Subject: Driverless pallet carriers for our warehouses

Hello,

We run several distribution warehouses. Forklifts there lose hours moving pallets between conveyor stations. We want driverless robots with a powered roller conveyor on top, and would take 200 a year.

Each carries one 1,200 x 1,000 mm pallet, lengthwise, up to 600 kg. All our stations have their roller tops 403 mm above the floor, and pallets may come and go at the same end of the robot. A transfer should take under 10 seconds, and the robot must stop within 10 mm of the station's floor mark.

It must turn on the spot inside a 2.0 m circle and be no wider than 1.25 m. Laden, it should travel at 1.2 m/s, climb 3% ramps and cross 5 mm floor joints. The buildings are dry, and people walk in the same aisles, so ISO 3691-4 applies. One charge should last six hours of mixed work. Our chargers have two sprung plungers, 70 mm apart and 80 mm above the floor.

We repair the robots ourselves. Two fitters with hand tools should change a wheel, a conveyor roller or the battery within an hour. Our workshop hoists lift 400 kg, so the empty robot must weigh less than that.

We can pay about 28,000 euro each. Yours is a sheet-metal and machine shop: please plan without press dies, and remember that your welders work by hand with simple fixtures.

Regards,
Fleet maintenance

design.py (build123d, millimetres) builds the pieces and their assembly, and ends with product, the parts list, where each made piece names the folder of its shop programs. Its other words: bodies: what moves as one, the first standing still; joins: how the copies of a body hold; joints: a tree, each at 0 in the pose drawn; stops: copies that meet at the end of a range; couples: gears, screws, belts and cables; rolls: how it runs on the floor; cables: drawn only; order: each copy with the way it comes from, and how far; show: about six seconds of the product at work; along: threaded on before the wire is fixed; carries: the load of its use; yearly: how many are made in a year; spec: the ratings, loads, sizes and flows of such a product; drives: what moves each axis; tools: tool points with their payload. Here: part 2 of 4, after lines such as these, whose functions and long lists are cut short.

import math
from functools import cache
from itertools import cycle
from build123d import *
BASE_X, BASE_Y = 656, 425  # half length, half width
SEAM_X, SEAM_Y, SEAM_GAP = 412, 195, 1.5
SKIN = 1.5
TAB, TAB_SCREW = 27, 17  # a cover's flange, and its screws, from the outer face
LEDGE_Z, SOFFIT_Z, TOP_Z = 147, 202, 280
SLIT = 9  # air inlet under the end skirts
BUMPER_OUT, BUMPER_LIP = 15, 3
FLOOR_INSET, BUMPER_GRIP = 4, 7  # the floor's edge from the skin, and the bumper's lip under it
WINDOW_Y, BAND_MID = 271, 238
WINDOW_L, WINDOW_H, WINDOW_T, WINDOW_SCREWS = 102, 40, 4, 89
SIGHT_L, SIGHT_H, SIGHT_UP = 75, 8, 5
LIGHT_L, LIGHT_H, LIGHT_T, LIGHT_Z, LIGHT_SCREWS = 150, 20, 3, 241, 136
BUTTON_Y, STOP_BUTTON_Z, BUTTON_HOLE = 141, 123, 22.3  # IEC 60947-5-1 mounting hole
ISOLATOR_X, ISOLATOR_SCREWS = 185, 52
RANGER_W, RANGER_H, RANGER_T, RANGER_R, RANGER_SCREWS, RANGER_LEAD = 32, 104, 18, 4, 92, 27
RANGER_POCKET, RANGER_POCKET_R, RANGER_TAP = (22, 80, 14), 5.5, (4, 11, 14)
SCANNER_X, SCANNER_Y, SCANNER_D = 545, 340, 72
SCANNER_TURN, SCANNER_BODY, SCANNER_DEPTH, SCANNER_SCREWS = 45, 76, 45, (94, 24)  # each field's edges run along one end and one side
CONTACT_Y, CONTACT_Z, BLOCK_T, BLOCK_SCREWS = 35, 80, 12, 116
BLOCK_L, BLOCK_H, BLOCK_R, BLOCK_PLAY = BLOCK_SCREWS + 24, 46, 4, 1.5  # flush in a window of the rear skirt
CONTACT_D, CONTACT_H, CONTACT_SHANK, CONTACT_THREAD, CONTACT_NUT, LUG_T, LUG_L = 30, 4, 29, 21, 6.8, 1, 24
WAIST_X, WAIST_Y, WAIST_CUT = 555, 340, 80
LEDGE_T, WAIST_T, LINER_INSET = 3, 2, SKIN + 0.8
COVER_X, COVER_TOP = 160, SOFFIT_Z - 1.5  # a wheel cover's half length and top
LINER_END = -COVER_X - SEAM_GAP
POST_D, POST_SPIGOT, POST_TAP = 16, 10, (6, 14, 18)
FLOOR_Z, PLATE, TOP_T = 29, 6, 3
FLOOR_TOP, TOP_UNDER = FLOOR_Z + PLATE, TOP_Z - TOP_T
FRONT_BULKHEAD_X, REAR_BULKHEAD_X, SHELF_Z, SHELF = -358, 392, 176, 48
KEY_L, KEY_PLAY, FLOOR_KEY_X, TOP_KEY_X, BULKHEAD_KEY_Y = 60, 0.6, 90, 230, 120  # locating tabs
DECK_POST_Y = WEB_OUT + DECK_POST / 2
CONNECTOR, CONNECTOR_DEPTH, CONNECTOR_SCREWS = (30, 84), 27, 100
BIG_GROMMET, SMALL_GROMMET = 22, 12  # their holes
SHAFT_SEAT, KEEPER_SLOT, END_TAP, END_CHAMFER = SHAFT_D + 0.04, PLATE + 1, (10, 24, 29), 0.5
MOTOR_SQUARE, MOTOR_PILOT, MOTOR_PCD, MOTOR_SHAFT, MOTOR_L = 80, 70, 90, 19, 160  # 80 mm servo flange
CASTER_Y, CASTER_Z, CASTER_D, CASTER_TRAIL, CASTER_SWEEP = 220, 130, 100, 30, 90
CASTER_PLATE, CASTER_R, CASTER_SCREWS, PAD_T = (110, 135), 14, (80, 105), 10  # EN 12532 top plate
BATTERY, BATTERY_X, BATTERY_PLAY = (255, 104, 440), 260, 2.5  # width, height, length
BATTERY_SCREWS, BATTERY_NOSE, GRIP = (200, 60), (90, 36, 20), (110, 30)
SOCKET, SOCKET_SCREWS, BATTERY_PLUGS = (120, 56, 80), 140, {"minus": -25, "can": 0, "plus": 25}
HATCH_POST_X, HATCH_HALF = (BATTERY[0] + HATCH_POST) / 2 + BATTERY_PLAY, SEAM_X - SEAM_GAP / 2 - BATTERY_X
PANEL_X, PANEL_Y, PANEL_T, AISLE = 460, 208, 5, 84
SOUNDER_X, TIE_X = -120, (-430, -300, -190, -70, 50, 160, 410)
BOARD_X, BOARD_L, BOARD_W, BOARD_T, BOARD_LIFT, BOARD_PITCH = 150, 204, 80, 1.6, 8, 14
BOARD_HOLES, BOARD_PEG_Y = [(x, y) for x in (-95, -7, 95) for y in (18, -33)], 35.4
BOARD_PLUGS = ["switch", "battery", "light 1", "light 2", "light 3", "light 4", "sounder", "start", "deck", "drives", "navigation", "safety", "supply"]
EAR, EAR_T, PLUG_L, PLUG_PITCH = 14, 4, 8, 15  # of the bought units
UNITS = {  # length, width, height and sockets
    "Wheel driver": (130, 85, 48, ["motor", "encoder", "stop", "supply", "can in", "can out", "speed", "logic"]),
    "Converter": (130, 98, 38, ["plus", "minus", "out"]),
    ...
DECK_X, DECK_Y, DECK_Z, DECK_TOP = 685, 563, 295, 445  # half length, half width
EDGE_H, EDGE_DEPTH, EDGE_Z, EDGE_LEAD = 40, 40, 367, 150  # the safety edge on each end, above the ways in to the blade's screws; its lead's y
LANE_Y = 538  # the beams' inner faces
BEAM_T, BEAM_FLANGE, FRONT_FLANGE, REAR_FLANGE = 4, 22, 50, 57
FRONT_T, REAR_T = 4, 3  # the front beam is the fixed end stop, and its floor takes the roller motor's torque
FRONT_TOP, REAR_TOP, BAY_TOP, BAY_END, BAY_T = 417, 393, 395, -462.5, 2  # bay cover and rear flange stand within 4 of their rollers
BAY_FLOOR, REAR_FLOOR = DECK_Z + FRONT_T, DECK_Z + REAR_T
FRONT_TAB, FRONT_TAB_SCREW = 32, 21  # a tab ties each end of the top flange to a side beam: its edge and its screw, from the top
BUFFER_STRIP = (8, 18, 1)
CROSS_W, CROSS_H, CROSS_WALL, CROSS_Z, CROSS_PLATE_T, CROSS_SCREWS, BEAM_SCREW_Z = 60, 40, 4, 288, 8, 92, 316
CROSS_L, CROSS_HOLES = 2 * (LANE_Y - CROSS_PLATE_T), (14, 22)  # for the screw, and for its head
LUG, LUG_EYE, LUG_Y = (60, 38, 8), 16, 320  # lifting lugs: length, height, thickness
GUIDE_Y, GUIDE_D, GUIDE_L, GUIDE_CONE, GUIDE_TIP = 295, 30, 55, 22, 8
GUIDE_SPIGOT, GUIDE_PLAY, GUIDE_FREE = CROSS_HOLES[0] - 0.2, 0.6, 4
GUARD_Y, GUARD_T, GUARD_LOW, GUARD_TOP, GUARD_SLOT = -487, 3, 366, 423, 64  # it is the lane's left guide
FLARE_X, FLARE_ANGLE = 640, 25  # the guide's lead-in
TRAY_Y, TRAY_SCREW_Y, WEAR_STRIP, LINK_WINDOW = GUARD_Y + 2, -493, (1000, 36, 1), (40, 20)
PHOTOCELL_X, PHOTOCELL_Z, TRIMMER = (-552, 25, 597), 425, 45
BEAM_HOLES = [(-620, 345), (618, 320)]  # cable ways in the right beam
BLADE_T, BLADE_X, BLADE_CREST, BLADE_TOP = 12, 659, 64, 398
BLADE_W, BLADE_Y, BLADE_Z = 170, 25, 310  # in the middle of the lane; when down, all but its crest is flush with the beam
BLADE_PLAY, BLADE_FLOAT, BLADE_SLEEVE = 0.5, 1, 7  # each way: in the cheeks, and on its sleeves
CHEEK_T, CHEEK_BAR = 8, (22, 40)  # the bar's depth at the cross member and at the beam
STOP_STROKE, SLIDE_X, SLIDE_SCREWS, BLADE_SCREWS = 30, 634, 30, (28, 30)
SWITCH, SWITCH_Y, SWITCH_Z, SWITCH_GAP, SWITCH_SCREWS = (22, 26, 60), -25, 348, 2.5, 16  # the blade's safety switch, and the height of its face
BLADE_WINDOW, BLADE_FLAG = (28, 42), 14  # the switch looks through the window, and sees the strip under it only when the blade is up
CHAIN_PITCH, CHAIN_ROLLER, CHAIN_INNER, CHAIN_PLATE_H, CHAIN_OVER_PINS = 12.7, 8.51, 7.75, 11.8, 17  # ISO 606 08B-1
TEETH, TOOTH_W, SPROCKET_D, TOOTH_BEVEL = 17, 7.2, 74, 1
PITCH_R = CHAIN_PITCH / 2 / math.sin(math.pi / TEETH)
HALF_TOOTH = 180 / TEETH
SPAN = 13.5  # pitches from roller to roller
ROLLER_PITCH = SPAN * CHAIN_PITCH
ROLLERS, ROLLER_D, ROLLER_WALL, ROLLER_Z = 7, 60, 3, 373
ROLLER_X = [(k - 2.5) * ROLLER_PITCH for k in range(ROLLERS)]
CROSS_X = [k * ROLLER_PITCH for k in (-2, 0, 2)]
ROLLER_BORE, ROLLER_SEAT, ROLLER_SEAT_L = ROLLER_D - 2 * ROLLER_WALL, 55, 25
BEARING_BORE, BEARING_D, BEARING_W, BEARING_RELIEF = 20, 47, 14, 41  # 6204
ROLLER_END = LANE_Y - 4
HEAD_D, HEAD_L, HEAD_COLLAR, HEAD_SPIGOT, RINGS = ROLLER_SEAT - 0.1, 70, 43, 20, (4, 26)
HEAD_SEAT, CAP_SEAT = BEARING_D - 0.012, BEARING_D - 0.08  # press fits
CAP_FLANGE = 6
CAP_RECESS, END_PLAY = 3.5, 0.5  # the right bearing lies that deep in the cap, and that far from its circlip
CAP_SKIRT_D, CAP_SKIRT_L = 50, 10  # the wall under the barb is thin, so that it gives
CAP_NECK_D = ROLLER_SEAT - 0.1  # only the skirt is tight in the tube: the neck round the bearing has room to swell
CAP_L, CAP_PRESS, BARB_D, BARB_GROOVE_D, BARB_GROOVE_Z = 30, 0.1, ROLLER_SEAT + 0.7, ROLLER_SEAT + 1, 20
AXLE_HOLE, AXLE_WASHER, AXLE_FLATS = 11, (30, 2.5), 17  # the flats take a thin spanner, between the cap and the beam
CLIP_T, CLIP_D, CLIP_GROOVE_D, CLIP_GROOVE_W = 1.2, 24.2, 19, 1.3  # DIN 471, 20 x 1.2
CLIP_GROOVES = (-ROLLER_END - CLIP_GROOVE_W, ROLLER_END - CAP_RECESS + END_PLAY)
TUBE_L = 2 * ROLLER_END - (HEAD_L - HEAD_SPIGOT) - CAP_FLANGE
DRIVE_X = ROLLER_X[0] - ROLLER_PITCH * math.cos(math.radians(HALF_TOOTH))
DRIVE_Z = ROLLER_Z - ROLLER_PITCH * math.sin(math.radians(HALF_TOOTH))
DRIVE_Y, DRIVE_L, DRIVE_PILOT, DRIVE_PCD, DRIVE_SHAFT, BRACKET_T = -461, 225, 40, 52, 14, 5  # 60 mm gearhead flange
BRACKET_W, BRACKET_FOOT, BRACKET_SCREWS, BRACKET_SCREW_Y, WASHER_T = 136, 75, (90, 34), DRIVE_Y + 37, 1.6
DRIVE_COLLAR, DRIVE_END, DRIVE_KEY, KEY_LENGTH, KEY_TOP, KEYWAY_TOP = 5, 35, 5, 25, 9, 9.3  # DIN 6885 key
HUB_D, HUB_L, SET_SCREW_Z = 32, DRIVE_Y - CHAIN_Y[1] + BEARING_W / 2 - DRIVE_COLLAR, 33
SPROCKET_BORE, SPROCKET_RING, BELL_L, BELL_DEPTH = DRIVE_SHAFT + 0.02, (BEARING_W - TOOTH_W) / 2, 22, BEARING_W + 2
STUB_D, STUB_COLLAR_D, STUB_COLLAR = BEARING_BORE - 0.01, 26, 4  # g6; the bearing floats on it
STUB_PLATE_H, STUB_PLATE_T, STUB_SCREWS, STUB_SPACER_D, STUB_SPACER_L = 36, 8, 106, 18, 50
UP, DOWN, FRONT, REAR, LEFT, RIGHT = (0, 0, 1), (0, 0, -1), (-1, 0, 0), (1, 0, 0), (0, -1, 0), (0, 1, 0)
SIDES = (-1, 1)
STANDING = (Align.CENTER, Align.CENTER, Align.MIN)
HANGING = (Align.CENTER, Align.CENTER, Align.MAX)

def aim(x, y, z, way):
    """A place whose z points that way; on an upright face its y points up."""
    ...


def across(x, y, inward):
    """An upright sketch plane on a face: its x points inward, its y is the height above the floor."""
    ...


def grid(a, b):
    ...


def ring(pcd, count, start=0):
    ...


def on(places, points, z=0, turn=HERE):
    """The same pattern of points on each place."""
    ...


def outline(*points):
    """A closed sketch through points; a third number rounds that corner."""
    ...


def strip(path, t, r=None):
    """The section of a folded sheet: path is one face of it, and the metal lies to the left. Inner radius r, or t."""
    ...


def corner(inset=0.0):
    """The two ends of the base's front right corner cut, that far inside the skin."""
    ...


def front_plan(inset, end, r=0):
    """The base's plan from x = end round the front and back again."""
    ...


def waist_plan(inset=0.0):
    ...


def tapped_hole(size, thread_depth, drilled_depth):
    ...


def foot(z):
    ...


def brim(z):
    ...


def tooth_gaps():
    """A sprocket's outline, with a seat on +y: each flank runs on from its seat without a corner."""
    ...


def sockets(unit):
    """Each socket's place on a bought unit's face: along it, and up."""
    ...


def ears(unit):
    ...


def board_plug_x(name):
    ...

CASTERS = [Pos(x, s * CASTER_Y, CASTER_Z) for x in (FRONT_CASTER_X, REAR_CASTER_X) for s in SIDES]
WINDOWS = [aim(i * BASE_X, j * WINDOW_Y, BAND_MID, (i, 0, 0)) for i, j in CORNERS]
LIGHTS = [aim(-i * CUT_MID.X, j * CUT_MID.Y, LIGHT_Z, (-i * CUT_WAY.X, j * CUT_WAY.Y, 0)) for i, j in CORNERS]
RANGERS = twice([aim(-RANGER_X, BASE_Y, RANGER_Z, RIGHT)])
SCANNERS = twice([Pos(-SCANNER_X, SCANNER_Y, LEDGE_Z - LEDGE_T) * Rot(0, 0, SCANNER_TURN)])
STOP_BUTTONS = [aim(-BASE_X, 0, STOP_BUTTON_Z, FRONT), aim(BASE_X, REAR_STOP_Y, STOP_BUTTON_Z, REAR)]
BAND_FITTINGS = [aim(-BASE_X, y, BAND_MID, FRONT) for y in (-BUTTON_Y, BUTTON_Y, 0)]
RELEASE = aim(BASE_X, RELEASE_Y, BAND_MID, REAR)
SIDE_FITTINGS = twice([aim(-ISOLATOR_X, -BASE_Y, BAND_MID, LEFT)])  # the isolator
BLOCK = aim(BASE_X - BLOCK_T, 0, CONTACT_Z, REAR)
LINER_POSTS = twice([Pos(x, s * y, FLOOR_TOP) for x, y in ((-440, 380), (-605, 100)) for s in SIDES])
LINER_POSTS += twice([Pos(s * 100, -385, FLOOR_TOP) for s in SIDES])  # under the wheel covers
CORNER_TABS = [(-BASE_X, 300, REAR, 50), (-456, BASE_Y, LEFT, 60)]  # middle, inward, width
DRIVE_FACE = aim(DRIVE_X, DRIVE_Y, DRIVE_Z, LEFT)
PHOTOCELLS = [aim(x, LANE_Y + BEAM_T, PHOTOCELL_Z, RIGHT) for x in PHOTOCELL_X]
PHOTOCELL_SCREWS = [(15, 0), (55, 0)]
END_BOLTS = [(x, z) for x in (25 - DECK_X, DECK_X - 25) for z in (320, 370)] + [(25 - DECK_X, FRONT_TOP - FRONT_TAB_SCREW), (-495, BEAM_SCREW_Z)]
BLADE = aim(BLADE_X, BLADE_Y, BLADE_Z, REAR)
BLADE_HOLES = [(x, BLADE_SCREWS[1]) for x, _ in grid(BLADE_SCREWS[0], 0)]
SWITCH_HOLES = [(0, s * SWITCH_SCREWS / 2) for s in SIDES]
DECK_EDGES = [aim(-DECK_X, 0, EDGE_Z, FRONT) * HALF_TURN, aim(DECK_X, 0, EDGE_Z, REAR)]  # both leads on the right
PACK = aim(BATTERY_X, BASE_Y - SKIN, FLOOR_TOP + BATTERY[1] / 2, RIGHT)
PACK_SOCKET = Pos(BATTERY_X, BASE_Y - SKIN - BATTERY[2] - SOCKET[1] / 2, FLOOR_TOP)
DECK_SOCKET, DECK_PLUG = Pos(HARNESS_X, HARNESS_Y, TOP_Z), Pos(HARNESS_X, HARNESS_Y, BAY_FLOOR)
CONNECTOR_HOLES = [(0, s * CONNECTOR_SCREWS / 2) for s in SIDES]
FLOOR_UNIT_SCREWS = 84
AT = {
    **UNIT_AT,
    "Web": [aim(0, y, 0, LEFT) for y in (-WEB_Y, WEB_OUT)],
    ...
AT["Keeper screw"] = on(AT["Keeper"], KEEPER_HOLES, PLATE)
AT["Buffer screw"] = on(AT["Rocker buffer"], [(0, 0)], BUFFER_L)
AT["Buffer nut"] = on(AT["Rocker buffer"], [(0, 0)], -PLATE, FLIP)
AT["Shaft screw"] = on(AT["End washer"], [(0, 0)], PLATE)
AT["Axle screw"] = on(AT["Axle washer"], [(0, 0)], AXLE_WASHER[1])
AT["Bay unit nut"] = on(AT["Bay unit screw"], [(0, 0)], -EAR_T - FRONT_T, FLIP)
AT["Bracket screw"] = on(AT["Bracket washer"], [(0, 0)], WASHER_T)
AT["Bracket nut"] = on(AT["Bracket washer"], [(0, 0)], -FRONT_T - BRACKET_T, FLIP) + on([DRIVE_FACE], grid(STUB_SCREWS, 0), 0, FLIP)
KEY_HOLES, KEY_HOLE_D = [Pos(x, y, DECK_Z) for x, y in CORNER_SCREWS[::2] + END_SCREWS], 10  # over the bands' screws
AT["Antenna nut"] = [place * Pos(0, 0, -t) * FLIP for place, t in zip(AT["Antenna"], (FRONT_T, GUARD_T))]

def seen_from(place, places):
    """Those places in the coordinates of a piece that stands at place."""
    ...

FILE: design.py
@cache
def make_wheel_rotor():  # shaft, magnets, brake disc and encoder disc
    shaft = MOTOR_SHAFT / 2
    with BuildPart() as rotor:
        revolve(Plane.XZ * outline((0, 35), (shaft - 1, 35), (shaft, 34), (shaft, -16), (24.5, -16), (24.5, -96), (shaft, -96), (shaft, -108.2), (30, -108.2), (30, -113.8),
                                   (shaft, -113.8), (shaft, -141), (19, -141), (19, -143), (0, -143)), Axis.Z)
        with Locations((0, shaft - 0.5, 20)):
            Box(6, 6, 25)
    return rotor.part


@cache
def make_caster_plate():
    with BuildPart() as plate:
        with BuildSketch():
            RectangleRounded(*CASTER_PLATE, CASTER_R)
        extrude(amount=-8)
        Cylinder(42, 14, align=HANGING)
        CounterBoreHole(15.05, 22.5, 4)
        with Locations(*grid(*CASTER_SCREWS)):
            Hole(11 / 2)
    return plate.part


@cache
def make_caster_fork():
    axle = CASTER_D / 2 - CASTER_Z
    with BuildPart() as fork:
        revolve(Plane.XZ * outline((0, -1), (22, -1), (22, -3.95), (15, -3.95), (15, -14), (42, -14), (42, -23), (0, -23)), Axis.Z)
        extrude(Plane.XZ * outline((-34, -22), (40, -22), (CASTER_TRAIL + 22, axle - 20, 18), (CASTER_TRAIL - 16, axle - 20, 18)), 6.8, both=True)
        with Locations(aim(CASTER_TRAIL, 0, axle, RIGHT)):
            Hole(10.04, 10)
    return fork.part


@cache
def make_caster_wheel():
    r = CASTER_D / 2
    half = [(0, 33), (r - 14, 33), (r - 12, 35), (r, 35, 3), (r, 7, 3), (10, 7)]
    with BuildPart() as wheels:
        revolve(outline(*half, *[(p[0], -p[1], *p[2:]) for p in half[::-1]]), Axis.Y)
    return wheels.part


# ---------------------------------------------------------------- scanner slot

@cache
def make_ledge():
    with BuildPart() as ledge:
        extrude(Plane.XY.offset(LEDGE_Z) * outline(*front_plan(LINER_INSET, LINER_END, 3), *waist_plan(WAIST_T)[::-1]), -LEDGE_T)
        with Locations(SCANNERS[0]):
            Hole((SCANNER_D + 1) / 2, LEDGE_T)
        with Locations(*AT["Scanner screw"]):
            Hole(3 / 2, 10)
        with Locations(*LINER_POSTS):
            Hole((POST_SPIGOT + KEY_PLAY) / 2, LEDGE_Z)
    return ledge.part


@cache
def make_waist():
    with BuildPart() as waist:
        extrude(Plane.XY.offset(LEDGE_Z) * strip(waist_plan(), WAIST_T), SOFFIT_Z - LEDGE_Z)
    return waist.part


@cache
def make_soffit():
    with BuildPart() as soffit:
        extrude(Plane.XY.offset(SOFFIT_Z) * outline(*front_plan(LINER_INSET, LINER_END, 3), *waist_plan(WAIST_T)[::-1]), WAIST_T)
    return soffit.part


@cache
def make_wheel_cover():  # the slot's middle piece, which draws out sideways to free the wheel
    depth = BASE_Y - WAIST_Y
    with BuildPart() as cover:
        extrude(across(0, -BASE_Y, RIGHT) * strip([(depth, COVER_TOP), (depth, LEDGE_Z), (LINER_INSET, LEDGE_Z)], LEDGE_T), COVER_X, both=True)
        with Locations(*LINER_POSTS):
            Hole((POST_SPIGOT + KEY_PLAY) / 2, LEDGE_Z - FLOOR_TOP)
    return cover.part


@cache
def make_cover_roof():
    with BuildPart() as roof:
        with BuildSketch(Plane.XY.offset(COVER_TOP)):
            with Locations((0, -WAIST_Y)):
                Rectangle(2 * COVER_X, BASE_Y - WAIST_Y - LINER_INSET, align=(Align.CENTER, Align.MAX))
        extrude(amount=-WAIST_T)
    return roof.part


LINER_POST_L, BAY_POST_L = LEDGE_Z - LEDGE_T - FLOOR_TOP, BAY_TOP - BAY_T - BAY_FLOOR


def post_profile(length, spigot):
    r, s = POST_D / 2, POST_SPIGOT / 2
    return [(0, 0), (r - 0.5, 0), (r, 0.5), (r, length), (s, length), (s, length + spigot - 0.4), (s - 0.4, length + spigot), (0, length + spigot)]


def welded_post(length, spigot):
    with BuildPart() as post:
        revolve(Plane.XZ * outline(*post_profile(length, spigot)), Axis.Z)
        tapped_hole(*POST_TAP)
    return post.part


@cache
def make_liner_post():
    return welded_post(LINER_POST_L, LEDGE_T)


@cache
def make_scanner():
    r = SCANNER_D / 2
    with BuildPart() as scanner:
        with BuildSketch():
            RectangleRounded(SCANNER_BODY, SCANNER_BODY, 16)
        extrude(amount=-SCANNER_DEPTH)
        with BuildSketch():
            RectangleRounded(SCANNER_SCREWS[0] + 12, SCANNER_SCREWS[1] + 14, 5)
        extrude(amount=-5)
        revolve(Plane.XZ * outline((0, 0), (r, 0), (r, 20), (r - 7, 24), (r - 1, 50), (r, 50), (r, 55, 2), (0, 55)), Axis.Z)
        with Locations(*grid(*SCANNER_SCREWS)):
            Hole(3.4 / 2, 5)
    return scanner.part


# ---------------------------------------------------------------- covers

def corner_wall():
    return strip([(-SEAM_X - SEAM_GAP / 2, BASE_Y), *corner()[::-1], (-BASE_X, SEAM_Y + SEAM_GAP / 2)], SKIN)


@cache
def corner_skirt():
    with BuildPart() as skirt:
        extrude(Plane.XY.offset(LEDGE_Z) * corner_wall(), FLOOR_TOP + 2 * SKIN + 0.5 - LEDGE_Z)
        for x, y, inward, width in CORNER_TABS:
            extrude(across(x, y, inward) * foot(FLOOR_TOP), width / 2, both=True)
        with Locations(*AT["Skirt nut"][:2]):
            Hole(6.4 / 2, SKIN)
    return skirt.part


@cache
def make_scanner_skirt():
    with BuildPart() as skirt:
        add(corner_skirt())
        with Locations(*AT["Ranger screw"][:2]):
            Hole(4.5 / 2, SKIN)
        with Locations(RANGERS[0] * Pos(0, -RANGER_LEAD)):
            Hole(10 / 2, SKIN)
    return skirt.part


@cache
def make_corner_skirt():
    with BuildPart() as skirt:
        mirror(corner_skirt(), Plane.XZ)
    return skirt.part


def side_skirt(side, end):
    z, start = FLOOR_Z - SKIN, SEAM_GAP / 2 - SEAM_X
    with BuildPart() as skirt:
        extrude(across(start, side * BASE_Y, (0, -side, 0)) * strip([(0, LEDGE_Z), (0, z), (TAB, z)], SKIN), end - start, dir=REAR)
        with Locations(*AT["Side skirt screw"]):
            Hole(6 / 2, SKIN)
    return skirt.part


@cache
def make_side_skirt():
    return side_skirt(-1, SEAM_X - SEAM_GAP / 2)


@cache
def make_right_skirt():
    return side_skirt(1, BATTERY_X - HATCH_HALF - SEAM_GAP)


@cache
def make_battery_hatch():  # the front of the battery, which draws out with it to the right
    low = FLOOR_Z - SKIN
    with BuildPart() as hatch:
        with BuildSketch():
            with Locations((0, low - PACK.position.Z)):
                RectangleRounded(2 * HATCH_HALF, LEDGE_Z - low, 2, align=(Align.CENTER, Align.MIN))
            SlotOverall(*GRIP, mode=Mode.SUBTRACT)
        extrude(amount=SKIN)
        with Locations(*seen_from(PACK, AT["Battery screw"] + AT["Hatch screw"])):
            Hole(6 / 2, SKIN)
    return hatch.part


@cache
def end_skirt():
    z = FLOOR_TOP + SLIT
    with BuildPart() as skirt:
        extrude(across(-BASE_X, 0, REAR) * strip([(0, LEDGE_Z), (0, z), (TAB, z)], SKIN), SEAM_Y - SEAM_GAP / 2, both=True)
        with Locations(*AT["Skirt nut"][8:10]):
            Hole(6.4 / 2, SKIN)
    return skirt.part


@cache
def make_front_skirt():
    with BuildPart() as skirt:
        add(end_skirt())
        with Locations(STOP_BUTTONS[0]):
            Hole(BUTTON_HOLE / 2, SKIN)
    return skirt.part


@cache
def make_rear_skirt():
    with BuildPart() as skirt:
        mirror(end_skirt(), Plane.YZ)
        with Locations(STOP_BUTTONS[1]):
            Hole(BUTTON_HOLE / 2, SKIN)
        with Locations(*CASTERS[2:]):
            Hole(CASTER_SWEEP + 4, CASTER_Z)  # room for the castors to swivel
        with BuildSketch(Plane(BLOCK)):
            RectangleRounded(BLOCK_L + 2 * BLOCK_PLAY, BLOCK_H + 2 * BLOCK_PLAY, BLOCK_R + BLOCK_PLAY)
        extrude(amount=BLOCK_T, mode=Mode.SUBTRACT)
    return skirt.part


@cache
def make_right_band_corner():
    with BuildPart() as band:
        extrude(Plane.XY.offset(SOFFIT_Z) * corner_wall(), TOP_Z - SKIN - 0.5 - SOFFIT_Z)
        for x, y, inward, width in CORNER_TABS:
            extrude(across(x, y, inward) * brim(TOP_Z + SKIN), width / 2, both=True)
        with BuildSketch(Plane(WINDOWS[0])):
            with Locations((0, SIGHT_UP)):
                SlotOverall(SIGHT_L + 1, SIGHT_H + 1)
        extrude(amount=-SKIN, mode=Mode.SUBTRACT)
        with BuildSketch(Plane(LIGHTS[0])):
            SlotOverall(120, 12)
        extrude(amount=-SKIN, mode=Mode.SUBTRACT)
        with Locations(*AT["Window screw"][:2], *AT["Light screw"][:2]):
            Hole(3.4 / 2, 7)
        with Locations(*AT["Band screw"][:2]):
            Hole(5 / 2, SKIN)
    return band.part


@cache
def make_left_band_corner():
    with BuildPart() as band:
        mirror(make_right_band_corner(), Plane.XZ)
    return band.part


def band_section():
    return strip([(TAB, TOP_Z + SKIN), (0, TOP_Z + SKIN), (0, SOFFIT_Z)], SKIN)


@cache
def make_side_band():
    with BuildPart() as band:
        extrude(across(0, -BASE_Y, RIGHT) * band_section(), SEAM_X - SEAM_GAP / 2, both=True)
        with Locations(*AT["Band screw"][12:16]):
            Hole(5 / 2, SKIN)
        with Locations(SIDE_FITTINGS[0]):
            Hole(34 / 2, SKIN)
        with Locations(*AT["Side fitting screw"][:2]):
            Hole(4.5 / 2, SKIN)
    return band.part


@cache
def make_front_band():
    with BuildPart() as band:
        extrude(across(-BASE_X, 0, REAR) * band_section(), SEAM_Y - SEAM_GAP / 2, both=True)
        with Locations(*AT["Band screw"][8:10]):
            Hole(5 / 2, SKIN)
        with Locations(*BAND_FITTINGS):
            Hole(BUTTON_HOLE / 2, SKIN)
    return band.part


@cache
def make_rear_band():  # with the air outlet
    with BuildPart() as band:
        extrude(across(BASE_X, 0, FRONT) * band_section(), SEAM_Y - SEAM_GAP / 2, both=True)
        with Locations(*AT["Band screw"][10:12]):
            Hole(5 / 2, SKIN)
        with BuildSketch(Plane(aim(BASE_X, 0, BAND_MID, REAR))):
            with GridLocations(80, 11, 3, 5):
                SlotOverall(66, 5)
        extrude(amount=-SKIN, mode=Mode.SUBTRACT)
        with Locations(RELEASE):
            Hole(BUTTON_HOLE / 2, SKIN)
    return band.part


@cache
def make_window():
    with BuildPart() as window:
        with BuildSketch():
            RectangleRounded(WINDOW_L, WINDOW_H, 4)
            with Locations((0, SIGHT_UP)):
                SlotOverall(SIGHT_L, SIGHT_H, mode=Mode.SUBTRACT)
        extrude(amount=WINDOW_T)
        with Locations(*grid(WINDOW_SCREWS, 0)):
            Hole(3.4 / 2)
    return window.part


@cache
def make_light_lens():
    with BuildPart() as lens:
        with BuildSketch():
            RectangleRounded(LIGHT_L, LIGHT_H, 2)
        extrude(amount=LIGHT_T)
        with Locations(*grid(LIGHT_SCREWS, 0)):
            Hole(3.4 / 2)
    return lens.part


@cache
def make_ranger_housing():
    with BuildPart() as housing:
        with BuildSketch():
            RectangleRounded(RANGER_W, RANGER_H, RANGER_R)
            SlotOverall(SIGHT_L, SIGHT_H, rotation=90, mode=Mode.SUBTRACT)
        extrude(amount=RANGER_T)
        with BuildSketch():
            RectangleRounded(*RANGER_POCKET[:2], RANGER_POCKET_R)
        extrude(amount=RANGER_POCKET[2], mode=Mode.SUBTRACT)
        with Locations(*[(0, s * RANGER_SCREWS / 2) for s in SIDES]):
            tapped_hole(*RANGER_TAP)
    return housing.part


@cache
def make_contact_block():
    with BuildPart() as block:
        with BuildSketch():
            RectangleRounded(BLOCK_L, BLOCK_H, BLOCK_R)
        extrude(amount=BLOCK_T)
        with Locations(*grid(2 * CONTACT_Y, 0)):
            Hole(8.5 / 2)
        with Locations(*grid(BLOCK_SCREWS, 0)):
            Hole(5 / 2)
    return block.part


@cache
def make_charging_contact():
    r = CONTACT_D / 2
    with BuildPart() as contact:
        revolve(Plane.XZ * outline((0, -CONTACT_SHANK), (3, -CONTACT_SHANK), (4, 1 - CONTACT_SHANK), (4, 0), (r, 0), (r, CONTACT_H - 1), (r - 1, CONTACT_H), (0, CONTACT_H)), Axis.Z)
    return contact.part


@cache
def make_contact_lug():
    with BuildPart() as lug:
        Cylinder(7, LUG_T, align=STANDING)
        Box(6, 14, LUG_T, align=(Align.CENTER, Align.MAX, Align.MIN))
        with Locations((0, 6 - LUG_L, 3)):
            Cylinder(3.2, 12, rotation=(90, 0, 0))
        Hole(8.4 / 2)
    return lug.part


@cache
def make_bumper():  # 19 deep in front of the floor's edge
    end, low = -SEAM_X - SEAM_GAP / 2, FLOOR_Z - BUMPER_LIP
    with BuildPart() as bumper:
        for z, height, inset, r in ((low, BUMPER_LIP, FLOOR_INSET + BUMPER_GRIP, 0), (FLOOR_Z, PLATE, FLOOR_INSET, 6), (FLOOR_TOP, BUMPER_LIP, -0.5, 0)):
            extrude(Plane.XY.offset(z) * outline(*front_plan(-BUMPER_OUT, end, 6), *front_plan(inset, end, r)[::-1]), height)
        with Locations((FLOOR_INSET - BASE_X, 60, FLOOR_TOP)):
            Box(12, 12, 7, align=STANDING)  # lead outlet
    return bumper.part


# ---------------------------------------------------------------- deck frame

def side_beam(side):
    low, high = DECK_Z + SKIN, DECK_TOP - SKIN - 1
    with BuildPart() as beam:
        extrude(across(0, side * LANE_Y, (0, side, 0)) * strip([(BEAM_FLANGE, high), (0, high), (0, low), (BEAM_FLANGE, low)], BEAM_T), DECK_X - 2 * SKIN, both=True)
        for screws, d in (("Axle washer", AXLE_HOLE), ("Cross screw", 9), ("End beam screw", 7), ("Beam cover screw", 4)):
            with Locations(*AT[screws]):
                Hole(d / 2, 6)
    return beam.part


@cache
def make_left_beam():
    with BuildPart() as beam:
        add(side_beam(-1))
        with BuildSketch(Plane.XZ.offset(LANE_Y)):
            with Locations(*[(x, ROLLER_Z + PITCH_R) for x in CROSS_X]):
                RectangleRounded(*LINK_WINDOW, 5)  # the outer chains' joining links go in here, with their clips toward the lane
        extrude(amount=BEAM_T, mode=Mode.SUBTRACT)
        with Locations(*AT["Guard screw"]):
            Hole(5 / 2, GUARD_T + BEAM_T)
    return beam.part


@cache
def make_right_beam():
    with BuildPart() as beam:
        add(side_beam(1))
        with Locations(*PHOTOCELLS):
            Hole(16 / 2, BEAM_T)
            with Locations((TRIMMER, 0)):
                Hole(9 / 2, BEAM_T)
            with Locations(*PHOTOCELL_SCREWS):
                Hole(3 / 2, BEAM_T)
        with Locations(*AT["Beam grommet"]):
            Hole(BIG_GROMMET / 2, BEAM_T)
    return beam.part


@cache
def make_beam_cover():
    depth, relief = DECK_Y - LANE_Y - 0.5, 2 * SKIN + 0.25
    with BuildPart() as cover:
        extrude(across(0, -DECK_Y, RIGHT) * strip([(depth, DECK_TOP), (0, DECK_TOP), (0, DECK_Z), (depth, DECK_Z)], SKIN), DECK_X - relief, both=True)
        extrude(Plane.XY.offset(DECK_Z + relief) * strip([(-DECK_X, depth - DECK_Y), (-DECK_X, -DECK_Y), (DECK_X, -DECK_Y), (DECK_X, depth - DECK_Y)], SKIN),
                DECK_TOP - DECK_Z - 2 * relief)
        with Locations(*AT["Beam cover screw"]):
            Hole(4.5 / 2, SKIN)
    return cover.part


@cache
def make_cross_member():
    with BuildPart() as tube:
        with BuildSketch(Plane.XZ):
            RectangleRounded(CROSS_W, CROSS_H, 2 * CROSS_WALL)
            RectangleRounded(CROSS_W - 2 * CROSS_WALL, CROSS_H - 2 * CROSS_WALL, CROSS_WALL, mode=Mode.SUBTRACT)
        extrude(amount=CROSS_L / 2, both=True)
        with Locations(*[(0, s * DECK_POST_Y, CROSS_H / 2) for s in SIDES]):
            CounterBoreHole(CROSS_HOLES[0] / 2, CROSS_HOLES[1] / 2, CROSS_H / 2)
        with Locations(*[aim(0, s * GUIDE_Y, -CROSS_H / 2, DOWN) for s in SIDES]):
            Hole(CROSS_HOLES[0] / 2, CROSS_WALL)
        with Locations((0, TRAY_SCREW_Y, CROSS_H / 2)):
            Hole(4 / 2, CROSS_WALL)
    return tube.part


@cache
def make_cross_plate():
    with BuildPart() as plate:
        with BuildSketch():
            RectangleRounded(CROSS_SCREWS + 28, CROSS_H, 4)
        extrude(amount=CROSS_PLATE_T)
        with Locations((0, BEAM_SCREW_Z - CROSS_Z - CROSS_H / 2)), Locations(*grid(CROSS_SCREWS, 0)):
            Hole(8 / 2)
    return plate.part


@cache
def make_lifting_lug():  # four of them lift the deck, or the whole robot
    length, height, t = LUG
    with BuildPart() as lug:
        extrude(outline((-length / 2, 0), (length / 2, 0), (height / 2, height, 18), (-height / 2, height, 18)), t)
        with Locations((0, height / 2)):
            Hole(LUG_EYE / 2)
    return lug.part


@cache
def make_guide_pin():
    r, spigot = GUIDE_D / 2, GUIDE_SPIGOT / 2
    with BuildPart() as pin:
        revolve(Plane.XZ * outline((0, -GUIDE_L), (GUIDE_TIP / 2, -GUIDE_L), (r, GUIDE_CONE - GUIDE_L), (r, 0), (spigot, 0), (spigot, CROSS_WALL - 0.5),
                                   (spigot - 0.5, CROSS_WALL), (0, CROSS_WALL)), Axis.Z)
    return pin.part


def bend_relief(t):
    return 2 * t + 0.25


def end_beam(end, t, top, flange, floor, ear_top):
    """A channel across the lane, with an ear folded in at each side."""
    relief, x, ear = bend_relief(t), end * DECK_X, end * (DECK_X - 45)
    with BuildPart() as beam:
        extrude(across(x, 0, (-end, 0, 0)) * strip([(flange, top), (0, top), (0, DECK_Z), (floor, DECK_Z)], t), LANE_Y - relief, both=True)
        extrude(Plane.XY.offset(DECK_Z + relief) * strip([(ear, -end * LANE_Y), (x, -end * LANE_Y), (x, end * LANE_Y), (ear, end * LANE_Y)], t), ear_top - DECK_Z - relief)
    return beam.part


@cache
def make_front_beam():
    tab_low, relief = FRONT_TOP - FRONT_TAB, bend_relief(FRONT_T)
    with BuildPart() as beam:
        add(end_beam(-1, FRONT_T, FRONT_TOP, FRONT_FLANGE, DECK_X + BAY_END, tab_low - FRONT_T))
        with Locations((-DECK_X, 0, tab_low)):
            Box(FRONT_T, 2 * (LANE_Y - 1), FRONT_TAB - relief, align=(Align.MIN, Align.CENTER, Align.MIN))  # the face runs on in front of the tabs
        for s in SIDES:
            extrude(across(END_BOLTS[-1][0], s * LANE_Y, (0, -s, 0)) * strip([(0, BEAM_SCREW_Z + 14), (0, DECK_Z), (20, DECK_Z)], FRONT_T), 22, both=True)
            extrude(across(BAY_FRONT, s * LANE_Y, (0, -s, 0)) * strip([(20, FRONT_TOP), (0, FRONT_TOP), (0, tab_low)], FRONT_T), FRONT_FLANGE - relief, dir=FRONT)
        for places, d in ((AT["End beam nut"], 8.7), (AT["Bay screw"], 7), (AT["Bay unit nut"], 5.4), (AT["Antenna"], 12.5), (KEY_HOLES, KEY_HOLE_D), (on(DECK_EDGES, [(EDGE_LEAD, 0)]), 10)):
            with Locations(*places):
                Hole(d / 2, 6)
        with BuildSketch(*[Plane(place) for place in AT["Bracket washer"]]):
            SlotOverall(17, 9)  # chain tension
        with BuildSketch(Plane(DECK_PLUG)):
            RectangleRounded(CONNECTOR[0] + 1, CONNECTOR[1] + 1, 3)
        extrude(amount=-FRONT_T, mode=Mode.SUBTRACT)
    return beam.part


@cache
def make_rear_beam():
    with BuildPart() as beam:
        add(end_beam(1, REAR_T, REAR_TOP, REAR_FLANGE, DECK_X - SLIDE_X + 7, REAR_TOP - bend_relief(REAR_T)))
        with BuildSketch(Plane.XY.offset(REAR_TOP)):
            with Locations((BLADE_X + BLADE_T / 2, BLADE_Y)):
                Rectangle(BLADE_T + 3, BLADE_W + 3)
            with Locations((ROLLER_X[-1] + 39, GUARD_Y - 2)):
                Rectangle(20, LANE_Y + GUARD_Y, align=(Align.MAX, Align.MAX))  # room for the last chain
        with BuildSketch(*[Plane(place) for place in AT["Slide screw"]]):
            SlotOverall(8.5, 5.5)  # along the lane: the slide is set so that the blade floats
        extrude(amount=-REAR_T, mode=Mode.SUBTRACT)
        ways_in = on([BLADE], BLADE_HOLES, DECK_X - BLADE_X)  # for the blade's sleeves and screws
        for places, d in ((AT["End beam nut"], 8.7), (AT["Antenna grommet"], SMALL_GROMMET), (KEY_HOLES, KEY_HOLE_D), (ways_in, 11), (AT["Switch screw"], 4.5), (on(DECK_EDGES, [(EDGE_LEAD, 0)]), 10)):
            with Locations(*places):
                Hole(d / 2, REAR_T)
    return beam.part

@cache
def make_stop_cheek():  # it guides one end of the blade, and takes the pallet's push to the last cross member
    root, web, top = CROSS_X[-1] + CROSS_W / 2, DECK_X - REAR_T, REAR_TOP - REAR_T
    lead = top - 0.5  # the rear horn slips under the beam's top flange; the front horn meets it, and is fillet welded to it on both sides
    front, rear, low = BLADE_X - BLADE_PLAY, BLADE_X + BLADE_T + BLADE_PLAY, BLADE_Z - 2
    shallow, deep = (REAR_FLOOR + depth for depth in CHEEK_BAR)
    with BuildPart() as cheek:
        extrude(outline((root, REAR_FLOOR), (web, REAR_FLOOR, 4), (web, lead, 4), (rear, lead), (rear, low, 2), (front, low, 2), (front, top), (SLIDE_X, top),
                        (SLIDE_X, deep, 20), (SLIDE_X - 60, deep), (root, shallow)), CHEEK_T)
        with Locations(BEAM_HOLES[1]):
            Hole(16 / 2)
    return cheek.part


BAY_FRONT = FRONT_FLANGE - DECK_X
BAY_LEFT, BAY_RIGHT = GUARD_Y + 1, LANE_Y - 1


@cache
def make_bay_cover():
    lip = BAY_FRONT + BAY_T
    with BuildPart() as cover:
        extrude(across(0, BAY_RIGHT, REAR) * strip([(BAY_END, BAY_FLOOR + 1), (BAY_END, BAY_TOP), (lip, BAY_TOP), (lip, FRONT_TOP)], BAY_T), BAY_RIGHT - BAY_LEFT)
        with Locations(*AT["Bay post"]):
            Hole((POST_SPIGOT + KEY_PLAY) / 2, BAY_TOP)
    return cover.part


@cache
def make_bay_post():
    return welded_post(BAY_POST_L, BAY_T)


@cache
def make_buffer_strip():
    with BuildPart() as buffer:
        with BuildSketch(Plane.XZ):
            RectangleRounded(*BUFFER_STRIP)
        extrude(amount=(BAY_RIGHT - BAY_LEFT) / 2, both=True)
    return buffer.part


@cache
def make_deck_edge():  # its lead passes through the end beam's face
    with BuildPart() as edge:
        with BuildSketch():
            RectangleRounded(2 * DECK_Y, EDGE_H, 4)
        extrude(amount=EDGE_DEPTH)
        with Locations((EDGE_LEAD, 0)):
            Cylinder(4, 8, align=HANGING)
    return edge.part


@cache
def make_chain_guard():
    start, bend, relief, low = BAY_FRONT + 0.5, 2 * GUARD_T, 0.25, REAR_TOP + 1
    wall, end = GUARD_T - LANE_Y, DECK_X - 2 * GUARD_T
    flare = Vector(REAR).rotate(Axis.Z, -FLARE_ANGLE)
    inward = flare.cross(Vector(UP))
    near = Vector(FLARE_X - bend * math.tan(math.radians(FLARE_ANGLE / 2)), GUARD_Y - bend)
    far = near + flare * ((end - near.X) / flare.X)
    middle, lip = (near + far) / 2 - inward * bend, strip([(bend + 1, GUARD_TOP), (0, GUARD_TOP), (0, low)], GUARD_T)
    with BuildPart() as guard:
        extrude(Plane.XY.offset(GUARD_TOP) * outline((start, wall + GUARD_T), (end, wall + GUARD_T), (far.X, far.Y), (near.X, near.Y), (start, near.Y)), -GUARD_T)
        extrude(across(start, 0, RIGHT) * strip([(GUARD_Y, GUARD_LOW), (GUARD_Y, GUARD_TOP), (near.Y - 1, GUARD_TOP)], GUARD_T), near.X - relief - start)
        extrude(across(start, 0, RIGHT) * strip([(wall + bend, GUARD_TOP), (wall, GUARD_TOP), (wall, GUARD_TOP + 17)], GUARD_T), end - relief - start)
        extrude(across(middle.X, middle.Y, inward) * lip, (far - near).length / 2 - relief, both=True)
        extrude(across(DECK_X, (far.Y + wall + GUARD_T) / 2, FRONT) * lip, (far.Y - wall - GUARD_T) / 2 - relief, both=True)
        with BuildSketch(Plane.XZ.offset(-GUARD_Y)):
            with Locations(*[(x, ROLLER_Z - 40) for x in ROLLER_X]):
                SlotCenterToCenter(80, GUARD_SLOT, rotation=90)
            with Locations((ROLLER_X[0], BAY_TOP + 1)):
                Rectangle(300, 100, align=(Align.MAX, Align.MAX))
            with Locations((ROLLER_X[-1], low)):
                Rectangle(100, 100, align=(Align.MIN, Align.MAX))
        extrude(amount=GUARD_T, mode=Mode.SUBTRACT)
        with Locations(*AT["Guard screw"]):
            Hole(5.5 / 2, GUARD_T)
        with Locations(AT["Antenna"][1]):
            Hole(12.5 / 2, GUARD_T)
    return guard.part


@cache
def make_chain_tray():  # closes the chain case from below
    wall, start, step, end = TRAY_Y, BAY_END + 2, CROSS_X[0] - CROSS_W / 2, DECK_X - REAR_T - 2
    with BuildPart() as tray:
        for x0, x1, z, edge in ((start, step - 1, DECK_Z, CROSS_PLATE_T + 1), (step + 2, end, CROSS_Z + CROSS_H, REAR_T + 1.5)):
            extrude(across(x0, 0, RIGHT) * strip([(edge - LANE_Y, z), (wall, z), (wall, ROLLER_Z)], SKIN), x1 - x0)
        with Locations((step - 1, wall, CROSS_Z + CROSS_H + 4 * SKIN)):
            Box(3, SKIN, ROLLER_Z - CROSS_Z - CROSS_H - 4 * SKIN, align=(Align.MIN, Align.MAX, Align.MIN))
        with Locations((end, wall, ROLLER_Z)):
            Box(end - ROLLER_X[-1] - GUARD_SLOT / 2 - 2, SKIN, REAR_TOP - 2 * REAR_T - 1 - ROLLER_Z, align=(Align.MAX, Align.MAX, Align.MIN))
        with Locations(*[aim(x, wall, ROLLER_Z, RIGHT) for x in ROLLER_X]):
            Hole(GUARD_SLOT / 2, SKIN)
        with Locations((start, wall, ROLLER_Z - 18)):
            Box(GUARD_SLOT / 2, SKIN, 18, align=(Align.MIN, Align.MAX, Align.MIN), mode=Mode.SUBTRACT)
        with Locations(*AT["Tray grommet"]):
            Hole(SMALL_GROMMET / 2, SKIN)
        with Locations(*AT["Tray screw"]):
            Hole(4.5 / 2, SKIN)
    return tray.part


@cache
def make_wear_strip():  # the chains' slack runs ride on it
    with BuildPart() as tape:
        Box(*WEAR_STRIP, align=(Align.MIN, Align.CENTER, Align.MIN))
    return tape.part


# ---------------------------------------------------------------- rollers and their drive

@cache
def make_roller_tube():
    with BuildPart() as tube:
        Cylinder(ROLLER_D / 2, TUBE_L, align=STANDING)
        Hole(ROLLER_BORE / 2)
        with Locations((0, 0, 0), (0, 0, TUBE_L)):
            Hole(ROLLER_SEAT / 2, ROLLER_SEAT_L)
        with Locations((0, 0, TUBE_L - BARB_GROOVE_Z)):
            Cylinder(BARB_GROOVE_D / 2, ROLLER_SEAT_L - BARB_GROOVE_Z, align=HANGING, mode=Mode.SUBTRACT)
    return tube.part


def tooth_ring(z):
    """The turned section of one row of teeth, up its first face and down its second."""
    tip = SPROCKET_D / 2
    return [(tip - TOOTH_BEVEL, z), (tip, z + TOOTH_BEVEL), (tip, z + TOOTH_W - TOOTH_BEVEL), (tip - TOOTH_BEVEL, z + TOOTH_W)]


@cache
def make_roller_head():
    hub, seat, relief = HEAD_D / 2, HEAD_SEAT / 2, BEARING_RELIEF / 2
    rows = [point for z in RINGS for point in [(hub, z), *tooth_ring(z), (hub, z + TOOTH_W)]]
    out, shoulder = ROLLER_D / 2, HEAD_L - HEAD_SPIGOT
    collar = [(hub, HEAD_COLLAR), (out, HEAD_COLLAR), (out, shoulder - 1.5), (out - 1.5, shoulder), (hub, shoulder)]  # the tube's stop, bevelled for the weld
    with BuildPart() as head:
        revolve(Plane.XZ * outline((seat + 0.5, 0), (hub, 0), *rows, *collar, (hub, HEAD_L - 1), (hub - 1, HEAD_L), (relief, HEAD_L), (relief, BEARING_W),
                                   (seat, BEARING_W), (seat, 0.5)), Axis.Z)
        extrude(tooth_gaps(), HEAD_L, mode=Mode.INTERSECT)
    return head.part


@cache
def make_roller_cap():
    out, spigot, seat, relief = ROLLER_D / 2, (ROLLER_SEAT + CAP_PRESS) / 2, CAP_SEAT / 2, BEARING_RELIEF / 2
    catch, skirt, shoulder = CAP_FLANGE + BARB_GROOVE_Z + 0.4, CAP_SKIRT_D / 2, CAP_RECESS + BEARING_W
    root = CAP_L - CAP_SKIRT_L
    neck = [(CAP_NECK_D / 2, CAP_FLANGE), (CAP_NECK_D / 2, root), (spigot, root)]
    barb = [(spigot, catch), (BARB_D / 2, catch), (BARB_D / 2, catch + 0.8)]
    with BuildPart() as cap:
        revolve(Plane.XZ * outline((seat + 0.5, 0), (out - 1, 0), (out, 1), (out, CAP_FLANGE), *neck, *barb, (spigot - 1, CAP_L), (skirt, CAP_L),
                                   (skirt, root), (relief, root), (relief, shoulder), (seat, shoulder), (seat, 0.5)), Axis.Z)
    return cap.part


@cache
def make_roller_axle():
    with BuildPart() as axle:
        Cylinder(BEARING_BORE / 2, 2 * LANE_Y)
        chamfer(axle.edges().filter_by(GeomType.CIRCLE), END_CHAMFER)
        with BuildSketch(*[Plane.XY.offset(z) for z in CLIP_GROOVES]):
            Circle(BEARING_BORE)
            Circle(CLIP_GROOVE_D / 2, mode=Mode.SUBTRACT)
        extrude(amount=CLIP_GROOVE_W, mode=Mode.SUBTRACT)
        with BuildSketch(Plane.XY.offset(ROLLER_END)):
            Circle(BEARING_BORE)
            Rectangle(AXLE_FLATS, BEARING_BORE + 2, mode=Mode.SUBTRACT)
        extrude(amount=LANE_Y - ROLLER_END, mode=Mode.SUBTRACT)
        with Locations((0, 0, LANE_Y), (0, 0, -LANE_Y)):
            tapped_hole(*END_TAP)
    return axle.part


@cache
def make_circlip():
    with BuildPart() as clip:
        with BuildSketch():
            Circle(CLIP_D / 2)
            with Locations(*[(s * 2.7, CLIP_GROOVE_D / 2 + 1.8) for s in SIDES]):
                Circle(2.1)
                Circle(1, mode=Mode.SUBTRACT)
            Circle(CLIP_GROOVE_D / 2, mode=Mode.SUBTRACT)
            Rectangle(1.5, CLIP_D, align=(Align.CENTER, Align.MIN), mode=Mode.SUBTRACT)
        extrude(amount=CLIP_T)
    return clip.part


@cache
def make_bearing_ring(bore, outside):
    with BuildPart() as race:
        Cylinder(outside / 2, BEARING_W, align=STANDING)
        Hole(bore / 2)
    return race.part


@cache
def make_chain():  # 44 links
    lap = SPAN + TEETH / 2
    half = [Vector(k * CHAIN_PITCH, PITCH_R) if k < SPAN else Vector(ROLLER_PITCH, 0) + Vector(0, PITCH_R).rotate(Axis.Z, (SPAN - k) * 2 * HALF_TOOTH) for k in range(int(lap))]
    pins = half + [Vector(ROLLER_PITCH, 0) - p for p in half]
    links = [(Pos((a + b) / 2) * Rot(0, 0, math.degrees(math.atan2((b - a).Y, (b - a).X)))) for a, b in zip(pins, pins[1:] + pins[:1])]
    inner, plate = CHAIN_INNER / 2, 1.7
    with BuildPart() as chain:
        with BuildSketch():
            with Locations(*pins):
                Circle(CHAIN_ROLLER / 2)
        extrude(amount=inner, both=True)
        with BuildSketch(Plane.XY.offset(inner), Plane.XY.offset(-inner - plate)):
            with Locations(*links[::2]):
                SlotCenterToCenter(CHAIN_PITCH, CHAIN_PLATE_H)
        extrude(amount=plate)
        with BuildSketch(Plane.XY.offset(inner + plate), Plane.XY.offset(-inner - 2 * plate)):
            with Locations(*links[1::2]):
                SlotCenterToCenter(CHAIN_PITCH, CHAIN_PLATE_H - 1.4)
        extrude(amount=plate)
        with BuildSketch():
            with Locations(*pins):
                Circle(4.45 / 2)
        extrude(amount=CHAIN_OVER_PINS / 2, both=True)
    return chain.part


@cache
def make_drive_sprocket():
    bore, hub, bell, seat, relief = SPROCKET_BORE / 2, HUB_D / 2, HEAD_D / 2, HEAD_SEAT / 2, BEARING_RELIEF / 2
    row = [(bell, SPROCKET_RING), *tooth_ring(SPROCKET_RING), (bell, SPROCKET_RING + TOOTH_W)]
    inside = [(bore + 0.5, HUB_L), (bore, HUB_L - 0.5), (bore, BELL_DEPTH), (relief, BELL_DEPTH), (relief, BEARING_W), (seat, BEARING_W), (seat, 0.5), (seat + 0.5, 0)]
    with BuildPart() as sprocket:
        revolve(Plane.XZ * outline((bell, 0), *row, (bell, BELL_L - 1), (bell - 1, BELL_L), (hub, BELL_L), (hub, HUB_L - 1), (hub - 1, HUB_L), *inside), Axis.Z)
        extrude(tooth_gaps(), HUB_L, mode=Mode.INTERSECT)
        Box(KEYWAY_TOP, DRIVE_KEY, HUB_L, align=(Align.MIN, Align.CENTER, Align.MIN), mode=Mode.SUBTRACT)
        with Locations(aim(hub, 0, SET_SCREW_Z, REAR)):
            Hole(5 / 2, hub - bore)
    return sprocket.part


@cache
def make_sprocket_stub():
    seat, collar, end = STUB_D / 2, STUB_COLLAR_D / 2, STUB_COLLAR + BEARING_W
    with BuildPart() as stub:
        revolve(Plane.XZ * outline((0, 0), (collar, 0), (collar, STUB_COLLAR), (seat, STUB_COLLAR), (seat, end - 1), (seat - 1, end), (0, end)), Axis.Z)
        Hole(10 / 2)
    return stub.part


@cache
def make_stub_plate():  # the stub centres it in the bearing before its two screws are tightened
    with BuildPart() as plate:
        with BuildSketch():
            RectangleRounded(BRACKET_W, STUB_PLATE_H, 10)
        extrude(amount=STUB_PLATE_T)
        Hole(10.5 / 2)
        with Locations(*grid(STUB_SCREWS, 0)):
            Hole(9 / 2)
    return plate.part


@cache
def make_motor_bracket():
    with BuildPart() as bracket:
        extrude(across(DRIVE_X, DRIVE_Y - BRACKET_T, RIGHT) * strip([(0, DRIVE_Z + 36), (0, BAY_FLOOR), (BRACKET_FOOT, BAY_FLOOR)], BRACKET_T), BRACKET_W / 2, both=True)
        with Locations(DRIVE_FACE):
            Hole((DRIVE_PILOT + 0.4) / 2, BRACKET_T)
        with Locations(*AT["Gearmotor screw"]):
            Hole(5.5 / 2, BRACKET_T)
        with Locations(*AT["Bracket nut"]):
            Hole(10.5 / 2, BRACKET_T)
    return bracket.part


@cache
def make_gearmotor():
    with BuildPart() as motor:
        Cylinder(30, DRIVE_L - 30, align=HANGING)  # planetary gearhead
        with BuildSketch(Plane.XY.offset(-75)):
            RectangleRounded(61, 61, 8)
        extrude(amount=-120)
        Cylinder(28, DRIVE_L, align=HANGING)  # brake and Hall sensors
        Cylinder(DRIVE_PILOT / 2, 3, align=STANDING)
        Hole(17.06 / 2, 30)
        with Locations(*ring(DRIVE_PCD, 4, 45)):
            Hole(5 / 2, 12)
    return motor.part


@cache
def make_gearmotor_shaft():
    seat, shaft = DRIVE_COLLAR, DRIVE_SHAFT / 2
    with BuildPart() as output:
        revolve(Plane.XZ * outline((0, -30), (8.5, -30), (8.5, seat), (shaft, seat), (shaft, DRIVE_END - 0.5), (shaft - 0.5, DRIVE_END), (0, DRIVE_END)), Axis.Z)
        with Locations((-KEY_TOP, 0, (seat + DRIVE_END) / 2)):
            Box(DRIVE_KEY, DRIVE_KEY, KEY_LENGTH, align=(Align.MIN, Align.CENTER, Align.CENTER))
    return output.part


TABLE_T, TABLE_H, TABLE_W, TABLE_RAIL, SLIDE_FOOT = 9, 50, 38, (44, 4), 7
SLIDE_T = BLADE_X - BLADE_FLOAT - TABLE_T - SLIDE_X


@cache
def make_stop_slide():
    top = SLIDE_FOOT + TABLE_H + STOP_STROKE
    with BuildPart() as case:
        Box(SLIDE_T + TABLE_T - 1, 50, top + 4, align=(Align.MIN, Align.CENTER, Align.MIN))
        with Locations((SLIDE_T - 0.05, 0, SLIDE_FOOT)):
            for width, depth in ((TABLE_W, TABLE_T), TABLE_RAIL):
                Box(depth + 0.1, width + 0.1, top - SLIDE_FOOT, align=(Align.MIN, Align.CENTER, Align.MIN), mode=Mode.SUBTRACT)
        with Locations(*[(11, s * SLIDE_SCREWS / 2) for s in SIDES]):
            Hole(5 / 2, 12)
    return case.part


@cache
def make_stop_table():
    with BuildPart() as table:
        with Locations((0, REAR_FLOOR + SLIDE_FOOT + TABLE_H / 2 - BLADE_Z, -TABLE_T)):
            for width, depth in ((TABLE_W, TABLE_T), TABLE_RAIL):
                Box(width, TABLE_H, depth, align=STANDING)
        with Locations(*BLADE_HOLES):
            Hole(5 / 2)
    return table.part


@cache
def make_stop_blade():
    with BuildPart() as blade:
        with BuildSketch():
            RectangleRounded(BLADE_W, REAR_TOP - BLADE_Z, 3, align=(Align.CENTER, Align.MIN))
            with Locations((-BLADE_Y, 0)):
                RectangleRounded(BLADE_CREST, BLADE_TOP - BLADE_Z, 3, align=(Align.CENTER, Align.MIN))
            with Locations((SWITCH_Y - BLADE_Y, BLADE_FLAG)):
                RectangleRounded(*BLADE_WINDOW, 6, align=(Align.CENTER, Align.MIN), mode=Mode.SUBTRACT)
        extrude(amount=BLADE_T)
        with Locations(*BLADE_HOLES):
            Hole((BLADE_SLEEVE + 0.5) / 2)
    return blade.part


@cache
def make_blade_switch():
    depth, width, height = SWITCH
    with BuildPart() as switch:
        with BuildSketch():
            RectangleRounded(depth, width, 2)
        extrude(amount=height)
        with Locations(aim(depth / 2, 0, SWITCH_Z - REAR_FLOOR, REAR)):
            Cylinder(6, 0.5, align=STANDING)  # its sensing face
        with Locations(*SWITCH_HOLES):
            Hole(4 / 2, 10)
    return switch.part


# ---------------------------------------------------------------- electrics

@cache
def make_panel():
    with BuildPart() as panel:
        with BuildSketch(Plane.XY.offset(SHELF_Z)):
            RectangleRounded(2 * PANEL_X, 2 * PANEL_Y, 12)
            with Locations((-60, 0)):
                SlotOverall(180, 60, mode=Mode.SUBTRACT)  # motor and camera leads
            with Locations((BATTERY_X, PACK_SOCKET.position.Y)):
                SlotOverall(130, 44, mode=Mode.SUBTRACT)  # battery leads
            with Locations(*[(x, s * (AISLE - 28)) for x in TIE_X for s in SIDES]):
                Circle(3, mode=Mode.SUBTRACT)  # for the harness's ties, which aren't drawn
        extrude(amount=PANEL_T)
        for screws, d in (("Unit screw", 4), ("Board spacer", 3), ("Panel screw", 6.6)):
            with Locations(*AT[screws]):
                Hole(d / 2, 10)
    return panel.part


@cache
def make_board():
    with BuildPart() as board:
        Box(BOARD_L, BOARD_W, BOARD_T, align=STANDING)
        with Locations(*BOARD_HOLES):
            Hole(3.2 / 2)
        with Locations(*[(board_plug_x(name), BOARD_PEG_Y) for name in BOARD_PLUGS]):
            Hole(3 / 2)  # pegs of the Micro-Fit sockets
    return board.part


@cache
def make_unit(name, fins=False):  # a bought electrical unit on its mounting flange
    length, width, height, _ = UNITS[name]
    with BuildPart() as unit:
        Box(length, width + 2 * EAR, EAR_T, align=STANDING)
        with BuildSketch():
            RectangleRounded(length, width, 3)
        extrude(amount=height)
        if fins:
            with Locations((0, 0, height)), GridLocations(10, 0, length // 10 - 1, 1):
                Box(6, width, 7, align=HANGING, mode=Mode.SUBTRACT)
        with Locations(*[(x, width / 2, z) for x, z in sockets(name).values()]):
            Box(11, 2 * PLUG_L, 11)
        with Locations(*ears(name)):
            Hole(4.5 / 2)
    return unit.part


@cache
def make_battery():
    width, height, length = BATTERY
    with BuildPart() as battery:
        with BuildSketch():
            RectangleRounded(width, height, 8)
        extrude(amount=-length)
        with BuildSketch(Plane.XY.offset(-length)):
            RectangleRounded(*BATTERY_NOSE[:2], 5)  # its plug
        extrude(amount=-BATTERY_NOSE[2])
        chamfer(battery.faces().sort_by(Axis.Z)[0].edges(), 4)
        with BuildSketch():
            RectangleRounded(GRIP[0], GRIP[1] + 30, 10)
        extrude(amount=-22, mode=Mode.SUBTRACT)
        with Locations(*grid(*BATTERY_SCREWS)):
            Hole(5 / 2, 12)
    return battery.part


@cache
def make_battery_socket():
    with BuildPart() as socket:
        Box(*SOCKET, align=STANDING)
        Box(SOCKET_SCREWS + 16, 30, EAR_T, align=STANDING)
        with BuildSketch(Plane(aim(0, SOCKET[1] / 2, BATTERY[1] / 2, RIGHT))):
            RectangleRounded(BATTERY_NOSE[0] + 1, BATTERY_NOSE[1] + 1, 5)
        extrude(amount=-BATTERY_NOSE[2], mode=Mode.SUBTRACT)
        with Locations(*[(x, 0, SOCKET[2]) for x in BATTERY_PLUGS.values()]):
            Cylinder(9, 10, align=STANDING)
        with Locations(*grid(SOCKET_SCREWS, 0)):
            Hole(4.5 / 2)
    return socket.part


@cache
def make_connector(male):  # the deck's plug and the base's socket, which meet as the deck is lowered
    (width, length), gap = CONNECTOR, BAY_FLOOR - TOP_Z
    with BuildPart() as half:
        with BuildSketch(Plane.XY.offset(-FRONT_T if male else -CONNECTOR_DEPTH)):
            RectangleRounded(width, length, 3)
        extrude(amount=FRONT_T + CONNECTOR_DEPTH if male else CONNECTOR_DEPTH + gap - FRONT_T - 2)
        Box(width + 6, CONNECTOR_SCREWS + 16, EAR_T, align=STANDING)
        with BuildSketch(Plane.XY.offset(-gap if male else 0)):
            RectangleRounded(width - 8 - male, length - 8 - male, 3)
        extrude(amount=gap, mode=Mode.ADD if male else Mode.SUBTRACT)
        if male:
            chamfer(half.faces().sort_by(Axis.Z)[0].edges(), 2)
        with Locations(*CONNECTOR_HOLES):
            Hole(4.5 / 2)
    return half.part


@cache
def make_floor_unit(diameter, height, nose=0):  # floor camera and sounder
    with BuildPart() as unit:
        Cylinder(diameter / 2, height, align=STANDING)
        with BuildSketch():
            SlotCenterToCenter(FLOOR_UNIT_SCREWS, 16)
        extrude(amount=EAR_T)
        if nose:
            Cylinder(nose / 2, 4, align=HANGING)
        with Locations(*grid(FLOOR_UNIT_SCREWS, 0)):
            Hole(4.5 / 2)
    return unit.part


@cache
def make_camera():
    with BuildPart() as camera:
        with BuildSketch(Plane.XY.offset(-SKIN)):
            RectangleRounded(100, 30, 6)
        extrude(amount=-22)
        with BuildSketch(Plane.XY.offset(-SKIN)):
            with Locations((0, SIGHT_UP)):
                SlotOverall(SIGHT_L - 1, SIGHT_H - 1)
        extrude(amount=4)
        with Locations(*grid(WINDOW_SCREWS, 0)):
            Hole(3 / 2, 11)
    return camera.part


@cache
def make_light_bar():
    with BuildPart() as bar:
        with Locations((0, 0, -SKIN)):
            Box(LIGHT_L - 2, LIGHT_H - 2, 12, align=HANGING)
        with BuildSketch(Plane.XY.offset(-SKIN)):
            SlotOverall(118, 10)
        extrude(amount=1.2)
        with Locations(*grid(LIGHT_SCREWS, 0)):
            Hole(3 / 2, 11)
    return bar.part


@cache
def make_ranger():
    with BuildPart() as ranger:
        with BuildSketch():
            RectangleRounded(RANGER_POCKET[0] - 0.3, RANGER_POCKET[1] - 0.3, RANGER_POCKET_R)
        extrude(amount=RANGER_POCKET[2])
        with BuildSketch():
            SlotOverall(SIGHT_L - 0.6, SIGHT_H - 0.6, rotation=90)
        extrude(amount=RANGER_T - 0.5)
        with Locations((0, -RANGER_LEAD)):
            Cylinder(4, 8, align=HANGING)
    return ranger.part


BARREL = [(11, 0), (11, -14), (9.5, -14), (9.5, -40), (0, -40)]  # M22 x 1, with the contacts behind


@cache
def make_turned_unit(*profile):
    with BuildPart() as unit:
        revolve(Plane.XZ * outline(*profile), Axis.Z)
    return unit.part


def make_stop_button():
    return make_turned_unit((0, -4), (7, -4), (7, 8), (12, 8), (13, 2), (21, 2), (21, 0), *BARREL)


def make_stop_mushroom():
    return make_turned_unit((0, 0), (6.95, 0), (6.95, 12), (12, 13), (16, 17), (16, 25, 3), (0, 27))


def make_button():
    return make_turned_unit((0, 5), (8.5, 5, 1), (8.5, 3.5), (11, 3.5), (12.5, 2), (12.5, 0), *BARREL)


def make_lens_ring():
    return make_turned_unit((0, 0.5), (9.5, 0.5), (9.5, 2), (8.5, 2), (8.5, 3), (13, 3), (14, 2), (14, 0), *BARREL)


def make_lens():
    return make_turned_unit((0, 0.5), (9.5, 0.5), (9.5, 2), (8.4, 2), (0, 2.8))


def make_antenna():
    return make_turned_unit((0, -14), (6, -14), (6, 0), (14, 0), (14, 4), (11, 6), (11, 18), (19, 22), (19, 31, 2), (0, 31))


def make_grommet(hole, wall):
    r = hole / 2
    return make_turned_unit((r - 3, 2), (r + 3, 2), (r + 3, 0), (r, 0), (r, -wall), (r + 1, -wall), (r - 0.5, -wall - 2.5), (r - 3, -wall - 2.5))


def make_sleeve(bore, outside, start, end):
    return make_turned_unit((bore / 2, start), (outside / 2, start), (outside / 2, end), (bore / 2, end))


@cache
def make_side_fitting(depth, spindle=False):  # isolator and service socket
    with BuildPart() as fitting:
        with BuildSketch(Plane.XY.offset(-SKIN)):
            RectangleRounded(ISOLATOR_SCREWS + 14, 44, 5)
        extrude(amount=-depth)
        with Locations((0, 0, -SKIN)):
            Cylinder(16.5, 10, align=STANDING)
        with Locations(*grid(ISOLATOR_SCREWS, 0)):
            Hole(4 / 2, 12)
        if spindle:
            add(make_isolator_knob(), mode=Mode.SUBTRACT)
    return fitting.part
